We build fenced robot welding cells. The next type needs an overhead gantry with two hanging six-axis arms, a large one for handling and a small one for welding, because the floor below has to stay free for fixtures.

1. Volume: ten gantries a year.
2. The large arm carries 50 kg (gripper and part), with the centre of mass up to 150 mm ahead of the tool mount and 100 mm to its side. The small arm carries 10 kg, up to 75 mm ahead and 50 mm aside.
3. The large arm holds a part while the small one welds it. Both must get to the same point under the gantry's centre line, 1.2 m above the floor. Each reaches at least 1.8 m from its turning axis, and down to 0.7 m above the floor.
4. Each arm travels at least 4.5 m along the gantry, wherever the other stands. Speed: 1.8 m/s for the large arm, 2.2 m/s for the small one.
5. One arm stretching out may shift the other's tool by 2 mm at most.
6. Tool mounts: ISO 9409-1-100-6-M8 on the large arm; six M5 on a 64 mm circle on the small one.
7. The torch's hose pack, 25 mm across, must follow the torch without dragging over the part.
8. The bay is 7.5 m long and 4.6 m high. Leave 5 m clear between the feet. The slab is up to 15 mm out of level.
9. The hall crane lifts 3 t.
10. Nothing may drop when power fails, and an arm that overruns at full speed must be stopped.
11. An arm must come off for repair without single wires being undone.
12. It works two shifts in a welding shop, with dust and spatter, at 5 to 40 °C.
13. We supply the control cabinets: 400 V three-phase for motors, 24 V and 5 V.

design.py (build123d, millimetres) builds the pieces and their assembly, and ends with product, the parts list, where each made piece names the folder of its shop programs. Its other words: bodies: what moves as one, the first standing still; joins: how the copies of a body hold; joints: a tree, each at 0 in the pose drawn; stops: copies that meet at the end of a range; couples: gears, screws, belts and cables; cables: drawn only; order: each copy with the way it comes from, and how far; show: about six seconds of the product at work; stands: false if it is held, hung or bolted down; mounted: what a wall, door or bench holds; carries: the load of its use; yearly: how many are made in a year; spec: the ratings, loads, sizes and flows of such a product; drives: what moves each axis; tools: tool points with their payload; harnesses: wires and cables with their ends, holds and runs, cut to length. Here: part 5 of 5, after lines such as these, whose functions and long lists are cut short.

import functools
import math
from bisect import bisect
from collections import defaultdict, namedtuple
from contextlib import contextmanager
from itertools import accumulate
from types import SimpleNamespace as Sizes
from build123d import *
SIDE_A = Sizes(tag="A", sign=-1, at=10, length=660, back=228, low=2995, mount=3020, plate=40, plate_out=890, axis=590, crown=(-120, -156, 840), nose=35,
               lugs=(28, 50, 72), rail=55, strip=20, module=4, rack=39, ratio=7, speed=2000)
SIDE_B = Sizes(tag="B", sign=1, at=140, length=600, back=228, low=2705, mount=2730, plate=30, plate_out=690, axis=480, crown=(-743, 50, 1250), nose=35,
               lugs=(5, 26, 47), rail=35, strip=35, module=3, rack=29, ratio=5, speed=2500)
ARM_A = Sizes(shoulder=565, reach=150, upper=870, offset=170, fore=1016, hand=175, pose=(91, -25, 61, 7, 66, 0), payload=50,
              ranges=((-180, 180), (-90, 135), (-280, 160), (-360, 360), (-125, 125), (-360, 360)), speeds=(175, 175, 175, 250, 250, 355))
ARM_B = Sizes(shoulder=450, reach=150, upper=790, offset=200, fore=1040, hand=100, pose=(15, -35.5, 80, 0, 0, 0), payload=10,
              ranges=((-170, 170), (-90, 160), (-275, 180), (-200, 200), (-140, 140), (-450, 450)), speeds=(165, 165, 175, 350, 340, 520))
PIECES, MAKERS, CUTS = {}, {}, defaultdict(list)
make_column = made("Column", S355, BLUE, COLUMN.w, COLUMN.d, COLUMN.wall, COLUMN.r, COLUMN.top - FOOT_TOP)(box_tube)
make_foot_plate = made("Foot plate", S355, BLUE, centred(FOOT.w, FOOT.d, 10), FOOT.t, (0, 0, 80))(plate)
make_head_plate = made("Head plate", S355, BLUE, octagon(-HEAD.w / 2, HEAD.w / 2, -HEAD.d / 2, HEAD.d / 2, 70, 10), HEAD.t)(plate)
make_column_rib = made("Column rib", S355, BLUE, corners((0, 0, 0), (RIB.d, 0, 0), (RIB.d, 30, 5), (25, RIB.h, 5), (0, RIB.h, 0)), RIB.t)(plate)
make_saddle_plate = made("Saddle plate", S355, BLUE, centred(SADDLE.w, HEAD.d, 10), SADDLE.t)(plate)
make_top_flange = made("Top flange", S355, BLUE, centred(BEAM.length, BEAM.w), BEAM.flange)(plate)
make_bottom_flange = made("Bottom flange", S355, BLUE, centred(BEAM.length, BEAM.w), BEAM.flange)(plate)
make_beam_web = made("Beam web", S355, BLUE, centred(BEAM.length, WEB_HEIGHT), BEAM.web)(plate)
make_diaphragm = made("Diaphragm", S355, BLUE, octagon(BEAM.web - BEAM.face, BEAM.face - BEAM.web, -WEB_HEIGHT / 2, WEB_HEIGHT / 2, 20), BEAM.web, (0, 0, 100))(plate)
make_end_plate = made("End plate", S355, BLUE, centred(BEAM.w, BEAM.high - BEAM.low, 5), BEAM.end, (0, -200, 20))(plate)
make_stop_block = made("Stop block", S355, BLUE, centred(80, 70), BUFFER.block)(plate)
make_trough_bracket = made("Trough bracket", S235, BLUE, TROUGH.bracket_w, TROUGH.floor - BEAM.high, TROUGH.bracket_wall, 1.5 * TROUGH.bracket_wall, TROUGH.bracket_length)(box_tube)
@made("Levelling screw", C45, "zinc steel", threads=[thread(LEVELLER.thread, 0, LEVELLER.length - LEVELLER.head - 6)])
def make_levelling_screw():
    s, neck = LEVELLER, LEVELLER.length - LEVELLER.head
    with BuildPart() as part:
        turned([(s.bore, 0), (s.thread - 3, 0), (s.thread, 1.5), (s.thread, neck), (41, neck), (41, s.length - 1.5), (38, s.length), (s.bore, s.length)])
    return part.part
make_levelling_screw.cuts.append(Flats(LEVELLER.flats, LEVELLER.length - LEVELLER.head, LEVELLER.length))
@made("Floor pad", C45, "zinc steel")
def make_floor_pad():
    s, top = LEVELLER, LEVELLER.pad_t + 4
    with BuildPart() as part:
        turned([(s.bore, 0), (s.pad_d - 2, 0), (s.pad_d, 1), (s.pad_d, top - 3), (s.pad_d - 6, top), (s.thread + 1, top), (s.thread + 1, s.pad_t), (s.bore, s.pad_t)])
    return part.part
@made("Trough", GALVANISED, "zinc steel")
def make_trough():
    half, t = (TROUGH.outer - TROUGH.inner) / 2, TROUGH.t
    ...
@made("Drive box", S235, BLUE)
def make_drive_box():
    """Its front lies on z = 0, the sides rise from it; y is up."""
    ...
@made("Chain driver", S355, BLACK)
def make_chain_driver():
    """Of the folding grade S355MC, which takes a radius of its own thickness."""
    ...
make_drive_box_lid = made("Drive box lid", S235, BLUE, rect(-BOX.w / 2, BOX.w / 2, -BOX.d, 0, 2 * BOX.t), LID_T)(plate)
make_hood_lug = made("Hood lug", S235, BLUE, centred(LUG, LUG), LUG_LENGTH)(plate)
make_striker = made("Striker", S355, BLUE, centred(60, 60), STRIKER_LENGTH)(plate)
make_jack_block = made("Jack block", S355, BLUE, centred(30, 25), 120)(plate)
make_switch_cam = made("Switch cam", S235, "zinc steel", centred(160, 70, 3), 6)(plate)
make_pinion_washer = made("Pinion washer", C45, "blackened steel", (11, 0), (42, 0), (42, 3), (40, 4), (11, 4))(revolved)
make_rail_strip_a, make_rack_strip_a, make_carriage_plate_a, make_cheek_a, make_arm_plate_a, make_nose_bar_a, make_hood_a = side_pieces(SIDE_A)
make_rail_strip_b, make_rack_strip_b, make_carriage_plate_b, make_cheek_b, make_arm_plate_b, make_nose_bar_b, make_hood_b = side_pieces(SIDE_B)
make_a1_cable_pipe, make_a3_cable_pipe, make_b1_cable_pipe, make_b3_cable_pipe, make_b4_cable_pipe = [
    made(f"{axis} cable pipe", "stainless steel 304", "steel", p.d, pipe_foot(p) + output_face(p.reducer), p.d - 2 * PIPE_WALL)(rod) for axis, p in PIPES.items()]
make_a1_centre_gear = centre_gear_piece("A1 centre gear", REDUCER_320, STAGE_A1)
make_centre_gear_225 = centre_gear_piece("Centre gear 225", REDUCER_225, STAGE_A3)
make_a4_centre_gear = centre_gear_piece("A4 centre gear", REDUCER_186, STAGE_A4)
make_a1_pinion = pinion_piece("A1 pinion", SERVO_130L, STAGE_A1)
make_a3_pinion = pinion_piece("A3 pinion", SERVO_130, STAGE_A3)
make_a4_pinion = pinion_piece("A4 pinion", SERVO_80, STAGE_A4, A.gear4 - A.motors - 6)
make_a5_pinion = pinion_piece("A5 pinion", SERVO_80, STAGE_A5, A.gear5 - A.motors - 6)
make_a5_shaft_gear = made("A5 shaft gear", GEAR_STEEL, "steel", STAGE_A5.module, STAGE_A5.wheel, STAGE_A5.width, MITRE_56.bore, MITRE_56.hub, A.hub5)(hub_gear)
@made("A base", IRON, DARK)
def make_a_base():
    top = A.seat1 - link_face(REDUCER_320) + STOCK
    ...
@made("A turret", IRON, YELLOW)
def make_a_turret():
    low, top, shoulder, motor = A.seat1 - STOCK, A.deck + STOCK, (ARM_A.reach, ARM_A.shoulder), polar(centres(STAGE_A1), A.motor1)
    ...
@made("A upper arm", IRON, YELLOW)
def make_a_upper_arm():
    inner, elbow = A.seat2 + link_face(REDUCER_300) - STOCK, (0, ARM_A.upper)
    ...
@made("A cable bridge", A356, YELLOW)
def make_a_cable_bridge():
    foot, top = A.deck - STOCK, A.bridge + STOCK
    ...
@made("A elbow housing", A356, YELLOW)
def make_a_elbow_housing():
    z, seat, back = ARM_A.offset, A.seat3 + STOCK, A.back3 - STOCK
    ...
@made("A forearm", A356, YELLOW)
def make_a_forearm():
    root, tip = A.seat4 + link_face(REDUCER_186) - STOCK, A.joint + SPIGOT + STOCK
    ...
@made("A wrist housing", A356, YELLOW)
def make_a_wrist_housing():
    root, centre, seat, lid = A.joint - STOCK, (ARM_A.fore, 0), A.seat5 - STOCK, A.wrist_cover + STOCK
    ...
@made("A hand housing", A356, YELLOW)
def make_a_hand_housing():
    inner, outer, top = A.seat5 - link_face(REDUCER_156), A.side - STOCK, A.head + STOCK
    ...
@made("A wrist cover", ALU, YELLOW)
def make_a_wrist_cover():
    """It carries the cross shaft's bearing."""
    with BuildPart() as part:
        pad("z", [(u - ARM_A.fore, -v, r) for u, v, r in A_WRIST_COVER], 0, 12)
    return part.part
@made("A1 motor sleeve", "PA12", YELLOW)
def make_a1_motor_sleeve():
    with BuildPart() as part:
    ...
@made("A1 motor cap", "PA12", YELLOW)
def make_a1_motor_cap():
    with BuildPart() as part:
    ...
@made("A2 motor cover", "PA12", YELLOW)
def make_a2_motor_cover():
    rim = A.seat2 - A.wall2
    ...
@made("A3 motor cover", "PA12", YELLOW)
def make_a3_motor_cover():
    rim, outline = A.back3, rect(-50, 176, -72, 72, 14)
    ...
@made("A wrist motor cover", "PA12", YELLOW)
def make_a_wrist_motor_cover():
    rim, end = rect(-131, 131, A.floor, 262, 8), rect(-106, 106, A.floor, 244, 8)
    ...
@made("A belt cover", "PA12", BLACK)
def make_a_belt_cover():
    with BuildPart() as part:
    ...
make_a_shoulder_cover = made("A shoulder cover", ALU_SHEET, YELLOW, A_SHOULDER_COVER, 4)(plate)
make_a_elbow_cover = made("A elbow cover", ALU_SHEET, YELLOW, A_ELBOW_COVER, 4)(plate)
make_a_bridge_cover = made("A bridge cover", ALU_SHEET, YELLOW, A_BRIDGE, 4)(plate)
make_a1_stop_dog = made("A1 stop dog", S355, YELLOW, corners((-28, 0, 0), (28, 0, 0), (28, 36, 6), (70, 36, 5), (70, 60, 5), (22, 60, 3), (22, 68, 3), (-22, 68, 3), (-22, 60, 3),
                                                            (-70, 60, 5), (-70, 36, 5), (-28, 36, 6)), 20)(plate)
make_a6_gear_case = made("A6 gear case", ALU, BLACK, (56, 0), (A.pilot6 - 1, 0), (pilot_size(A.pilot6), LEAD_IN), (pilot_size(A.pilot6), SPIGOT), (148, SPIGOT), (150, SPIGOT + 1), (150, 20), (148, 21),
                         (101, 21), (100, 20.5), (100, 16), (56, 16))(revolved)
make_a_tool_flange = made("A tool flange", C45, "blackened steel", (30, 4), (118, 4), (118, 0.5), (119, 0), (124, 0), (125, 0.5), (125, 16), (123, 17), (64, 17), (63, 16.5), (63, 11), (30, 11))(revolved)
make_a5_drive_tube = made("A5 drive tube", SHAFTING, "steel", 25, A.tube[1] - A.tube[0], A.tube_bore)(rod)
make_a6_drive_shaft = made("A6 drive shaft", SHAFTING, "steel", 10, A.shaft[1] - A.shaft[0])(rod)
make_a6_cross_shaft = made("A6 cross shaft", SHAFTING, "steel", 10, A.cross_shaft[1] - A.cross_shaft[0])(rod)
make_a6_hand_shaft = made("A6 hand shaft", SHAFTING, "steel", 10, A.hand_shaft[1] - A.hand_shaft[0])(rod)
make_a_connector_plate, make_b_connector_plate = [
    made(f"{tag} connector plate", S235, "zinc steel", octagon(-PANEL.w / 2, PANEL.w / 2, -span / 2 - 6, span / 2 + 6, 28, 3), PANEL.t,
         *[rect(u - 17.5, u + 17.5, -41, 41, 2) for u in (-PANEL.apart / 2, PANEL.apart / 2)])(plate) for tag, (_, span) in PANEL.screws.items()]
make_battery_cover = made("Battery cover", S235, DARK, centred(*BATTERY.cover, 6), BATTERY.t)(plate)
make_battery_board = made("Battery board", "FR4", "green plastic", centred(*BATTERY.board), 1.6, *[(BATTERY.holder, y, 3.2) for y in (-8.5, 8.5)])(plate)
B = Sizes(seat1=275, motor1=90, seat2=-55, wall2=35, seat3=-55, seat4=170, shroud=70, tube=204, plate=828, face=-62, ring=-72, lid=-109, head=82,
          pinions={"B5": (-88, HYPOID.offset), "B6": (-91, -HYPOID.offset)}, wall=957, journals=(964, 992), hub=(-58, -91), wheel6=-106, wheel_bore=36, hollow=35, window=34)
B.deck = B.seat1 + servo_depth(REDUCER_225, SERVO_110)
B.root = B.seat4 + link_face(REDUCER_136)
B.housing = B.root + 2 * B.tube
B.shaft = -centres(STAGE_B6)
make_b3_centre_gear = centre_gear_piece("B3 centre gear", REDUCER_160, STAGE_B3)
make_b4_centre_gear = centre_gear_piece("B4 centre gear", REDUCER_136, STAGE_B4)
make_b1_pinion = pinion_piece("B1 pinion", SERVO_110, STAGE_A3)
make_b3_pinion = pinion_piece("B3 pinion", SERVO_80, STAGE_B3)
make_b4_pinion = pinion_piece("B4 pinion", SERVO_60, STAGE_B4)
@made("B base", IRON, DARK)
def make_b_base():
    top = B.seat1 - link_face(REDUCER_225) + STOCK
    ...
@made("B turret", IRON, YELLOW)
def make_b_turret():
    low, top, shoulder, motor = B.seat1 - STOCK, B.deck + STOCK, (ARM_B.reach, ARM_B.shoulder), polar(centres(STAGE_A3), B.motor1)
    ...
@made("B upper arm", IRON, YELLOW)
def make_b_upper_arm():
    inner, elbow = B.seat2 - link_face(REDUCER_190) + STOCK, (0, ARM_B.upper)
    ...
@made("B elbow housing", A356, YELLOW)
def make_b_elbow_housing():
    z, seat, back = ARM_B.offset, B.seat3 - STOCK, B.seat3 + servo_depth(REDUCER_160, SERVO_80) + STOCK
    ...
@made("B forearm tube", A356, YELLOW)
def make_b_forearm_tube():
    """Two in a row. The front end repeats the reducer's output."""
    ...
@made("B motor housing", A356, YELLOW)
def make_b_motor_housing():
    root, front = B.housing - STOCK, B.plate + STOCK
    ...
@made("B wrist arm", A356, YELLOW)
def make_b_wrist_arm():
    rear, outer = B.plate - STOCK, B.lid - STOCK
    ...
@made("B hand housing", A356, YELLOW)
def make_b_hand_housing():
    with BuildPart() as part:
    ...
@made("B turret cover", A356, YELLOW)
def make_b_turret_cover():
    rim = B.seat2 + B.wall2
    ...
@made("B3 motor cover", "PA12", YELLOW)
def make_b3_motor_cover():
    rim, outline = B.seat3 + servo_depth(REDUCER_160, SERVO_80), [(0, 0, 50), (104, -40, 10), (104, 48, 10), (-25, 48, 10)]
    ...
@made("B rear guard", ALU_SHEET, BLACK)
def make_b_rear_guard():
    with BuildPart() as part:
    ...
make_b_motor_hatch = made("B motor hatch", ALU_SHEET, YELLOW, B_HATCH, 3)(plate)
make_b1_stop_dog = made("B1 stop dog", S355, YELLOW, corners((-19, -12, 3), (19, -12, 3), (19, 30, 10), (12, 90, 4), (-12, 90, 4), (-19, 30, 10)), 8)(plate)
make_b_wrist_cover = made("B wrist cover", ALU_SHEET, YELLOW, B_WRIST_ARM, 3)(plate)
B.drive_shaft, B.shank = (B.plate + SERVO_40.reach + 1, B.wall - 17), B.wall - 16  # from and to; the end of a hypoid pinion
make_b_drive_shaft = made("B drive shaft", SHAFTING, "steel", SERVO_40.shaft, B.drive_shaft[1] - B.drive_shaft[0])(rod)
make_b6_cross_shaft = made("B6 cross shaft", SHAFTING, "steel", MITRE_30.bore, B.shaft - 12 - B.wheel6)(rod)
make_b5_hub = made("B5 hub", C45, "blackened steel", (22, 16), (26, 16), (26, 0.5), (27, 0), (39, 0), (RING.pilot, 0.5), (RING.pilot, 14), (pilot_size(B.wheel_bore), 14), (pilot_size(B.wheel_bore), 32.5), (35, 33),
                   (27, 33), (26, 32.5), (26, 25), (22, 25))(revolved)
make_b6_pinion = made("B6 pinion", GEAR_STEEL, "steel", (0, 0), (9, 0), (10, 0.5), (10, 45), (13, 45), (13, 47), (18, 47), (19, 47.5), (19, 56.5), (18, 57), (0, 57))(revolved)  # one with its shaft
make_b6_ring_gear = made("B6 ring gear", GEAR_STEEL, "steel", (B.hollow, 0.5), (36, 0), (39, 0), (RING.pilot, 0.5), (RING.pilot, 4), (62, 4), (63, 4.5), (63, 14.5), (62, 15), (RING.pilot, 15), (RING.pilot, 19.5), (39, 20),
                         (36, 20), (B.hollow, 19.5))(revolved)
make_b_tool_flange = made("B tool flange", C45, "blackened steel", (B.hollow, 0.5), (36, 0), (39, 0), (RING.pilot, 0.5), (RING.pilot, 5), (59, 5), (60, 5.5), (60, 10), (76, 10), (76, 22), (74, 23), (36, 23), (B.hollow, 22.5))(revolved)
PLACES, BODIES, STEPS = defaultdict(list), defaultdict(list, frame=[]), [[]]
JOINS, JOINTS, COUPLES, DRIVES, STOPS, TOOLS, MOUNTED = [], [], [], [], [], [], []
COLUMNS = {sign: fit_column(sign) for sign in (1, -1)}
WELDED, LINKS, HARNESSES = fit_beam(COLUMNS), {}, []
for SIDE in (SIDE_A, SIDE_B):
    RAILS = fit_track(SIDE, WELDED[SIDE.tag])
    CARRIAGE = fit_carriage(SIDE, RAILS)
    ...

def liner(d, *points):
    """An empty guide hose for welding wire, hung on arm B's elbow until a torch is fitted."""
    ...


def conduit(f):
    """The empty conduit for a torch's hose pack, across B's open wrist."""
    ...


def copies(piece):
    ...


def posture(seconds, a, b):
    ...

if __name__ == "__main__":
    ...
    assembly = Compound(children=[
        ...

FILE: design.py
        *copies("Bolt M20x60"),  # Bolt M20x60
        *copies("Rail 55"),  # Rail 55
        *copies("Screw M14x45"),  # Screw M14x45
        *copies("Runner block 55"),  # Runner block 55
        *copies("Block seal 55"),  # Block seal 55
        *copies("Screw M4x16"),  # Screw M4x16
        *copies("Rack module 4"),  # Rack module 4
        *copies("Screw M8x45"),  # Screw M8x45
        *copies("Buffer"),  # Buffer
        *copies("Carriage plate A"),  # Carriage plate A
        *copies("Arm plate A"),  # Arm plate A
        *copies("Cheek A"),  # Cheek A
        *copies("Nose bar A"),  # Nose bar A
        *copies("Hood lug"),  # Hood lug
        *copies("Striker"),  # Striker
        *copies("Jack block"),  # Jack block
        *copies("Chain driver"),  # Chain driver
        *copies("Screw M8x20"),  # Screw M8x20
        *copies("Switch cam"),  # Switch cam
        *copies("Screw M6x16"),  # Screw M6x16
        *copies("Felt axle A"),  # Felt axle A
        *copies("Felt pinion A"),  # Felt pinion A
        *copies("Lubricator"),  # Lubricator
        *copies("Screw M12x40"),  # Screw M12x40
        *copies("Gearbox A case"),  # Gearbox A case
        *copies("Gearbox A output"),  # Gearbox A output
        *copies("Gearbox A input"),  # Gearbox A input
        *copies("Pinion module 4"),  # Pinion module 4
        *copies("Pinion washer"),  # Pinion washer
        *copies("Screw M10x25"),  # Screw M10x25
        *copies("Bolt M10x55"),  # Bolt M10x55
        *copies("Servo 130 long stator"),  # Servo 130 long stator
        *copies("Servo 130 long rotor"),  # Servo 130 long rotor
        *copies("Servo 130 long encoder"),  # Servo 130 long encoder
        *copies("O-ring 113x3"),  # O-ring 113x3
        *copies("Screw M8x25"),  # Screw M8x25
        *copies("Trough"),  # Trough
        *copies("Glide bar"),  # Glide bar
        *copies("Chain end"),  # Chain end
        *copies("Screw M6x12"),  # Screw M6x12
        *copies("Screw M6x25"),  # Screw M6x25
        *copies("Screw M6x8"),  # Screw M6x8
        *copies("Cable clamp 35"),  # Cable clamp 35
        *copies("Screw M6x55"),  # Screw M6x55
        *copies("Track switch"),  # Track switch
        *copies("Screw M4x25"),  # Screw M4x25
        *copies("Junction box"),  # Junction box
        *copies("Earth stud"),  # Earth stud
        *copies("Screw M6x60"),  # Screw M6x60
        *copies("Screw M6x65"),  # Screw M6x65
        *copies("Cable clamp 9"),  # Cable clamp 9
        *copies("Screw M6x35"),  # Screw M6x35
        *copies("Screw M6x30"),  # Screw M6x30
        *copies("Cable clamp 4"),  # Cable clamp 4
        *copies("Towed chain end"),  # Towed chain end
        *copies("Energy chain A"),  # Energy chain A
        *copies("Screw M5x30"),  # Screw M5x30
        *copies("Drive box"),  # Drive box
        *copies("Drive box lid"),  # Drive box lid
        *copies("Screw M5x12"),  # Screw M5x12
        *copies("Cable entry 35x112"),  # Cable entry 35x112
        *copies("Screw M5x16"),  # Screw M5x16
        *copies("A turret"),  # A turret
        *copies("Reducer 320 case"),  # Reducer 320 case
        *copies("Reducer 320 output"),  # Reducer 320 output
        *copies("Reducer 320 input"),  # Reducer 320 input
        *copies("O-ring 258x3"),  # O-ring 258x3
        *copies("A1 centre gear"),  # A1 centre gear
        *copies("Screw M12x60"),  # Screw M12x60
        *copies("A1 cable pipe"),  # A1 cable pipe
        *copies("Lip seal 55"),  # Lip seal 55
        *copies("A1 stop dog"),  # A1 stop dog
        *copies("Screw M8x80"),  # Screw M8x80
        *copies("Sealing cap 56"),  # Sealing cap 56
        *copies("A base"),  # A base
        *copies("Screw M14x55"),  # Screw M14x55
        *copies("A1 pinion"),  # A1 pinion
        *copies("Set screw M5x8"),  # Set screw M5x8
        *copies("Cable entry 16x70"),  # Cable entry 16x70
        *copies("Grease nipple"),  # Grease nipple
        *copies("Button screw M6x8"),  # Button screw M6x8
        *copies("Reducer 300 case"),  # Reducer 300 case
        *copies("Reducer 300 output"),  # Reducer 300 output
        *copies("Reducer 300 input"),  # Reducer 300 input
        *copies("O-ring 243x3"),  # O-ring 243x3
        *copies("Screw M12x45"),  # Screw M12x45
        *copies("Servo 174 stator"),  # Servo 174 stator
        *copies("Servo 174 rotor"),  # Servo 174 rotor
        *copies("Servo 174 encoder"),  # Servo 174 encoder
        *copies("O-ring 118x3"),  # O-ring 118x3
        *copies("Screw M12x35"),  # Screw M12x35
        *copies("A upper arm"),  # A upper arm
        *copies("Screw M16x65"),  # Screw M16x65
        *copies("Stop bumper"),  # Stop bumper
        *copies("Screw M12x30"),  # Screw M12x30
        *copies("Cable clamp 11"),  # Cable clamp 11
        *copies("Hole plug 10"),  # Hole plug 10
        *copies("A elbow housing"),  # A elbow housing
        *copies("Reducer 250 case"),  # Reducer 250 case
        *copies("Reducer 250 output"),  # Reducer 250 output
        *copies("Reducer 250 input"),  # Reducer 250 input
        *copies("O-ring 178x3"),  # O-ring 178x3
        *copies("Centre gear 225"),  # Centre gear 225
        *copies("Screw M6x20"),  # Screw M6x20
        *copies("Screw M10x45"),  # Screw M10x45
        *copies("A3 cable pipe"),  # A3 cable pipe
        *copies("Lip seal 40"),  # Lip seal 40
        *copies("Servo 130 stator"),  # Servo 130 stator
        *copies("Servo 130 rotor"),  # Servo 130 rotor
        *copies("Servo 130 encoder"),  # Servo 130 encoder
        *copies("A3 pinion"),  # A3 pinion
        *copies("Pillar 120"),  # Pillar 120
        *copies("Cable entry 11x60"),  # Cable entry 11x60
        *copies("A forearm"),  # A forearm
        *copies("Bearing 6005 outer"),  # Bearing 6005 outer
        *copies("Bearing 6005 inner"),  # Bearing 6005 inner
        *copies("A wrist housing"),  # A wrist housing
        *copies("Dowel 6x24"),  # Dowel 6x24
        *copies("A5 drive tube"),  # A5 drive tube
        *copies("Steady bush"),  # Steady bush
        *copies("Needle bush"),  # Needle bush
        *copies("Sleeve 25x22"),  # Sleeve 25x22
        *copies("Key 5x12"),  # Key 5x12
        *copies("Mitre gear 56 keyed"),  # Mitre gear 56 keyed
        *copies("Set screw M6x8"),  # Set screw M6x8
        *copies("A6 drive shaft"),  # A6 drive shaft
        *copies("Thrust washer"),  # Thrust washer
        *copies("Key 3x12"),  # Key 3x12
        *copies("Mitre gear 30 keyed"),  # Mitre gear 30 keyed
        *copies("Set screw M4x5"),  # Set screw M4x5
        *copies("Reducer 186 case"),  # Reducer 186 case
        *copies("Reducer 186 output"),  # Reducer 186 output
        *copies("Reducer 186 input"),  # Reducer 186 input
        *copies("O-ring 143x3"),  # O-ring 143x3
        *copies("A4 centre gear"),  # A4 centre gear
        *copies("Screw M4x12"),  # Screw M4x12
        *copies("Screw M8x60"),  # Screw M8x60
        *copies("A5 shaft gear"),  # A5 shaft gear
        *copies("A6 coupling"),  # A6 coupling
        *copies("Set screw M6x10"),  # Set screw M6x10
        *copies("Screw M6x40"),  # Screw M6x40
        *copies("Servo 80 stator"),  # Servo 80 stator
        *copies("Servo 80 rotor"),  # Servo 80 rotor
        *copies("Servo 80 encoder"),  # Servo 80 encoder
        *copies("O-ring 72x2"),  # O-ring 72x2
        *copies("A4 pinion"),  # A4 pinion
        *copies("A5 pinion"),  # A5 pinion
        *copies("Reducer 156 case"),  # Reducer 156 case
        *copies("Reducer 156 output"),  # Reducer 156 output
        *copies("Reducer 156 input"),  # Reducer 156 input
        *copies("O-ring 103x3"),  # O-ring 103x3
        *copies("A hand housing"),  # A hand housing
        *copies("Bearing 6800 outer"),  # Bearing 6800 outer
        *copies("Bearing 6800 inner"),  # Bearing 6800 inner
        *copies("A6 hand shaft"),  # A6 hand shaft
        *copies("Sleeve 10x6"),  # Sleeve 10x6
        *copies("A6 cross shaft"),  # A6 cross shaft
        *copies("Mitre gear 30"),  # Mitre gear 30
        *copies("Sleeve 10x49"),  # Sleeve 10x49
        *copies("Dowel 5x16"),  # Dowel 5x16
        *copies("Diamond pin 5x16"),  # Diamond pin 5x16
        *copies("A wrist cover"),  # A wrist cover
        *copies("Timing pulley"),  # Timing pulley
        *copies("Timing belt"),  # Timing belt
        *copies("Tension roller"),  # Tension roller
        *copies("A belt cover"),  # A belt cover
        *copies("Screw M4x10"),  # Screw M4x10
        *copies("A6 gear case"),  # A6 gear case
        *copies("Reducer 150 case"),  # Reducer 150 case
        *copies("Reducer 150 output"),  # Reducer 150 output
        *copies("Reducer 150 input"),  # Reducer 150 input
        *copies("Screw M5x45"),  # Screw M5x45
        *copies("A tool flange"),  # A tool flange
        *copies("A cable bridge"),  # A cable bridge
        *copies("A connector plate"),  # A connector plate
        *copies("Bulkhead socket"),  # Bulkhead socket
        *copies("Pillar 70"),  # Pillar 70
        *copies("Cable entry 16x60"),  # Cable entry 16x60
        *copies("Battery cover"),  # Battery cover
        *copies("Board pillar"),  # Board pillar
        *copies("Battery board"),  # Battery board
        *copies("Screw M3x6"),  # Screw M3x6
        *copies("A1 motor sleeve"),  # A1 motor sleeve
        *copies("Screw M5x20"),  # Screw M5x20
        *copies("Threaded insert"),  # Threaded insert
        *copies("A1 motor cap"),  # A1 motor cap
        *copies("A2 motor cover"),  # A2 motor cover
        *copies("A3 motor cover"),  # A3 motor cover
        *copies("A wrist motor cover"),  # A wrist motor cover
        *copies("A bridge cover"),  # A bridge cover
        *copies("A shoulder cover"),  # A shoulder cover
        *copies("Button screw M6x12"),  # Button screw M6x12
        *copies("A elbow cover"),  # A elbow cover
        *copies("Dowel 12x40"),  # Dowel 12x40
        *copies("Screw M20x60"),  # Screw M20x60
        *copies("Hood A"),  # Hood A
        *copies("Rail 35"),  # Rail 35
        *copies("Screw M8x35"),  # Screw M8x35
        *copies("Runner block 35"),  # Runner block 35
        *copies("Block seal 35"),  # Block seal 35
        *copies("Rack module 3"),  # Rack module 3
        *copies("Carriage plate B"),  # Carriage plate B
        *copies("Arm plate B"),  # Arm plate B
        *copies("Cheek B"),  # Cheek B
        *copies("Nose bar B"),  # Nose bar B
        *copies("Felt axle B"),  # Felt axle B
        *copies("Felt pinion B"),  # Felt pinion B
        *copies("Gearbox B case"),  # Gearbox B case
        *copies("Gearbox B output"),  # Gearbox B output
        *copies("Gearbox B input"),  # Gearbox B input
        *copies("Pinion module 3"),  # Pinion module 3
        *copies("Energy chain B"),  # Energy chain B
        *copies("B turret"),  # B turret
        *copies("Reducer 225 case"),  # Reducer 225 case
        *copies("Reducer 225 output"),  # Reducer 225 output
        *copies("Reducer 225 input"),  # Reducer 225 input
        *copies("Screw M8x40"),  # Screw M8x40
        *copies("B1 cable pipe"),  # B1 cable pipe
        *copies("B base"),  # B base
        *copies("Servo 110 stator"),  # Servo 110 stator
        *copies("Servo 110 rotor"),  # Servo 110 rotor
        *copies("Servo 110 encoder"),  # Servo 110 encoder
        *copies("O-ring 97x2"),  # O-ring 97x2
        *copies("B1 pinion"),  # B1 pinion
        *copies("Cable entry 13x64"),  # Cable entry 13x64
        *copies("Reducer 190 case"),  # Reducer 190 case
        *copies("Reducer 190 output"),  # Reducer 190 output
        *copies("Reducer 190 input"),  # Reducer 190 input
        *copies("O-ring 148x3"),  # O-ring 148x3
        *copies("Eye bolt"),  # Eye bolt
        *copies("B upper arm"),  # B upper arm
        *copies("Sealing cap 36"),  # Sealing cap 36
        *copies("Hole plug 8"),  # Hole plug 8
        *copies("B elbow housing"),  # B elbow housing
        *copies("Reducer 160 case"),  # Reducer 160 case
        *copies("Reducer 160 output"),  # Reducer 160 output
        *copies("Reducer 160 input"),  # Reducer 160 input
        *copies("B3 centre gear"),  # B3 centre gear
        *copies("B3 cable pipe"),  # B3 cable pipe
        *copies("Lip seal 22"),  # Lip seal 22
        *copies("B3 pinion"),  # B3 pinion
        *copies("Pillar 80"),  # Pillar 80
        *copies("Sealing cap 34"),  # Sealing cap 34
        *copies("Reducer 136 case"),  # Reducer 136 case
        *copies("Reducer 136 output"),  # Reducer 136 output
        *copies("Reducer 136 input"),  # Reducer 136 input
        *copies("B4 centre gear"),  # B4 centre gear
        *copies("Screw M3x10"),  # Screw M3x10
        *copies("Screw M5x35"),  # Screw M5x35
        *copies("B4 cable pipe"),  # B4 cable pipe
        *copies("Lip seal 45"),  # Lip seal 45
        *copies("Servo 60 stator"),  # Servo 60 stator
        *copies("Servo 60 rotor"),  # Servo 60 rotor
        *copies("Servo 60 encoder"),  # Servo 60 encoder
        *copies("O-ring 52x2"),  # O-ring 52x2
        *copies("B4 pinion"),  # B4 pinion
        *copies("Cable entry 8x56"),  # Cable entry 8x56
        *copies("B forearm tube"),  # B forearm tube
        *copies("B motor housing"),  # B motor housing
        *copies("Screw M10x35"),  # Screw M10x35
        *copies("B connector plate"),  # B connector plate
        *copies("Cable entry 13x60"),  # Cable entry 13x60
        *copies("B wrist arm"),  # B wrist arm
        *copies("Roller ring 100 outer"),  # Roller ring 100 outer
        *copies("Roller ring 100 inner"),  # Roller ring 100 inner
        *copies("B hand housing"),  # B hand housing
        *copies("B6 pinion"),  # B6 pinion
        *copies("Bearing 6900 outer"),  # Bearing 6900 outer
        *copies("Bearing 6900 inner"),  # Bearing 6900 inner
        *copies("Sleeve 10x18"),  # Sleeve 10x18
        *copies("Sleeve 10x1"),  # Sleeve 10x1
        *copies("Lip seal 40x47"),  # Lip seal 40x47
        *copies("B6 ring gear"),  # B6 ring gear
        *copies("Roller ring 90 outer"),  # Roller ring 90 outer
        *copies("Roller ring 90 inner"),  # Roller ring 90 inner
        *copies("B tool flange"),  # B tool flange
        *copies("Screw M4x30"),  # Screw M4x30
        *copies("B5 hub"),  # B5 hub
        *copies("B5 hypoid wheel"),  # B5 hypoid wheel
        *copies("Bearing 6000 outer"),  # Bearing 6000 outer
        *copies("Bearing 6000 inner"),  # Bearing 6000 inner
        *copies("B6 cross shaft"),  # B6 cross shaft
        *copies("B6 hypoid wheel"),  # B6 hypoid wheel
        *copies("Setting ring"),  # Setting ring
        *copies("B5 hypoid pinion"),  # B5 hypoid pinion
        *copies("Bearing 7000 outer"),  # Bearing 7000 outer
        *copies("Bearing 7000 inner"),  # Bearing 7000 inner
        *copies("Sleeve 10x20"),  # Sleeve 10x20
        *copies("Outer spacer"),  # Outer spacer
        *copies("Lock nut M10"),  # Lock nut M10
        *copies("Ring nut M28"),  # Ring nut M28
        *copies("Servo 40 stator"),  # Servo 40 stator
        *copies("Servo 40 rotor"),  # Servo 40 rotor
        *copies("Servo 40 encoder"),  # Servo 40 encoder
        *copies("O-ring 32x2"),  # O-ring 32x2
        *copies("B drive shaft"),  # B drive shaft
        *copies("B coupling"),  # B coupling
        *copies("Screw M3x8"),  # Screw M3x8
        *copies("B6 hypoid pinion"),  # B6 hypoid pinion
        *copies("B wrist cover"),  # B wrist cover
        *copies("B motor hatch"),  # B motor hatch
        *copies("B1 stop dog"),  # B1 stop dog
        *copies("B turret cover"),  # B turret cover
        *copies("B3 motor cover"),  # B3 motor cover
        *copies("B rear guard"),  # B rear guard
        *copies("Screw M16x45"),  # Screw M16x45
        *copies("Hood B"),  # Hood B
    ])

product = {
    "name": "Overhead twin travel axis with two inverted six-axis arms",
    "yearly": 10,
    "pieces": PIECES, "bodies": BODIES, "joins": JOINS, "joints": JOINTS, "stops": STOPS, "couples": COUPLES, "drives": DRIVES, "tools": TOOLS,
    # Each side has a controller in a cabinet of its own, which is left out; it plugs into the box on its column.
    #   Motors: 400 V three-phase with PE, one fused amplifier each. Travel 11 A; A1 11, A2 16, A3 8, A4 to A6 3 A; B1 and B2 5, B3 3, B4 1.5, B5 and B6 1 A.
    #   Brakes: 24 V, 1 A at most, one output each. They close by spring; the cabinet's stop circuit drops them and the amplifiers' contactor.
    #   Encoders: 5 V, sensed at the carriage's box, 0.2 A and a serial pair each. The 3.6 V cell in the arm's base is wired straight to its six, and on to the travel's.
    #   Track switches: 24 V, 20 mA, to the inputs for home and both limits.
    #   Earth: a PE core to each motor, which bonds its link, and a 6 mm2 lead from each box to a stud on its column or carriage.
    #   Way: column box - feed (ten cables) - energy chain - carriage box - travel cables, and jumpers - sockets in the base - arm harness.
    "harnesses": HARNESSES,
    "cables": [conduit(LINKS["B"]),
               liner(8, (215, -30, 142), (212, 35, 145), (215, 68, 215), (171, 62, 356), (80, 60, 505), (-3, 60, 593), (-95, 60, 615), (-164, 60, 577), (-180, 60, 499), (-121, 62, 422),
                     (-12, 66, 357), (106, 76, 291), (154, 90, 202)),
               liner(7, (B.plate, 0, 200), (620, 0, 200), (125, 0, 200), (70, 8, 203), (0, 35, 212), (-126, 60, 295), (-225, 60, 430), (-301, 60, 555), (-460, 60, 775))],
    # It is anchored, and works inside a fenced cell whose door and stop buttons act on the cabinets.
    "order": STEPS[0], "stands": False, "mounted": MOUNTED,
    "show": [posture(1.8, (1400, 150, 25, -65, 0, -50, 0), (-700, -10, -15, 30, 0, -30, 0)),
             posture(2.2, (-1200, 55, -5, -15, 45, 25, 120), (-1300, -80, -10, 10, 0, -40, 0)),
             posture(1.0, (-1200, 55, -5, -15, 0, 20, 0), (-1050, -125, -5, -5, -50, -45, 150)),
             posture(1.2, (-1200, 55, -5, -15, 0, 20, -180), (-1100, -105, -5, -5, 50, -45, -120)),
             posture(1.8, (SIDE_A.at, *ARM_A.pose), (SIDE_B.at, *ARM_B.pose))],
    "carries": [{"on": [tool["on"]], "newtons": round(9.81 * tool["payload_kg"])} for tool in TOOLS],
    "spec": {"grams": 5000000, "volts": 400},  # estimated: arms of 560 and 220 kg, and about 4.2 t of gantry
}
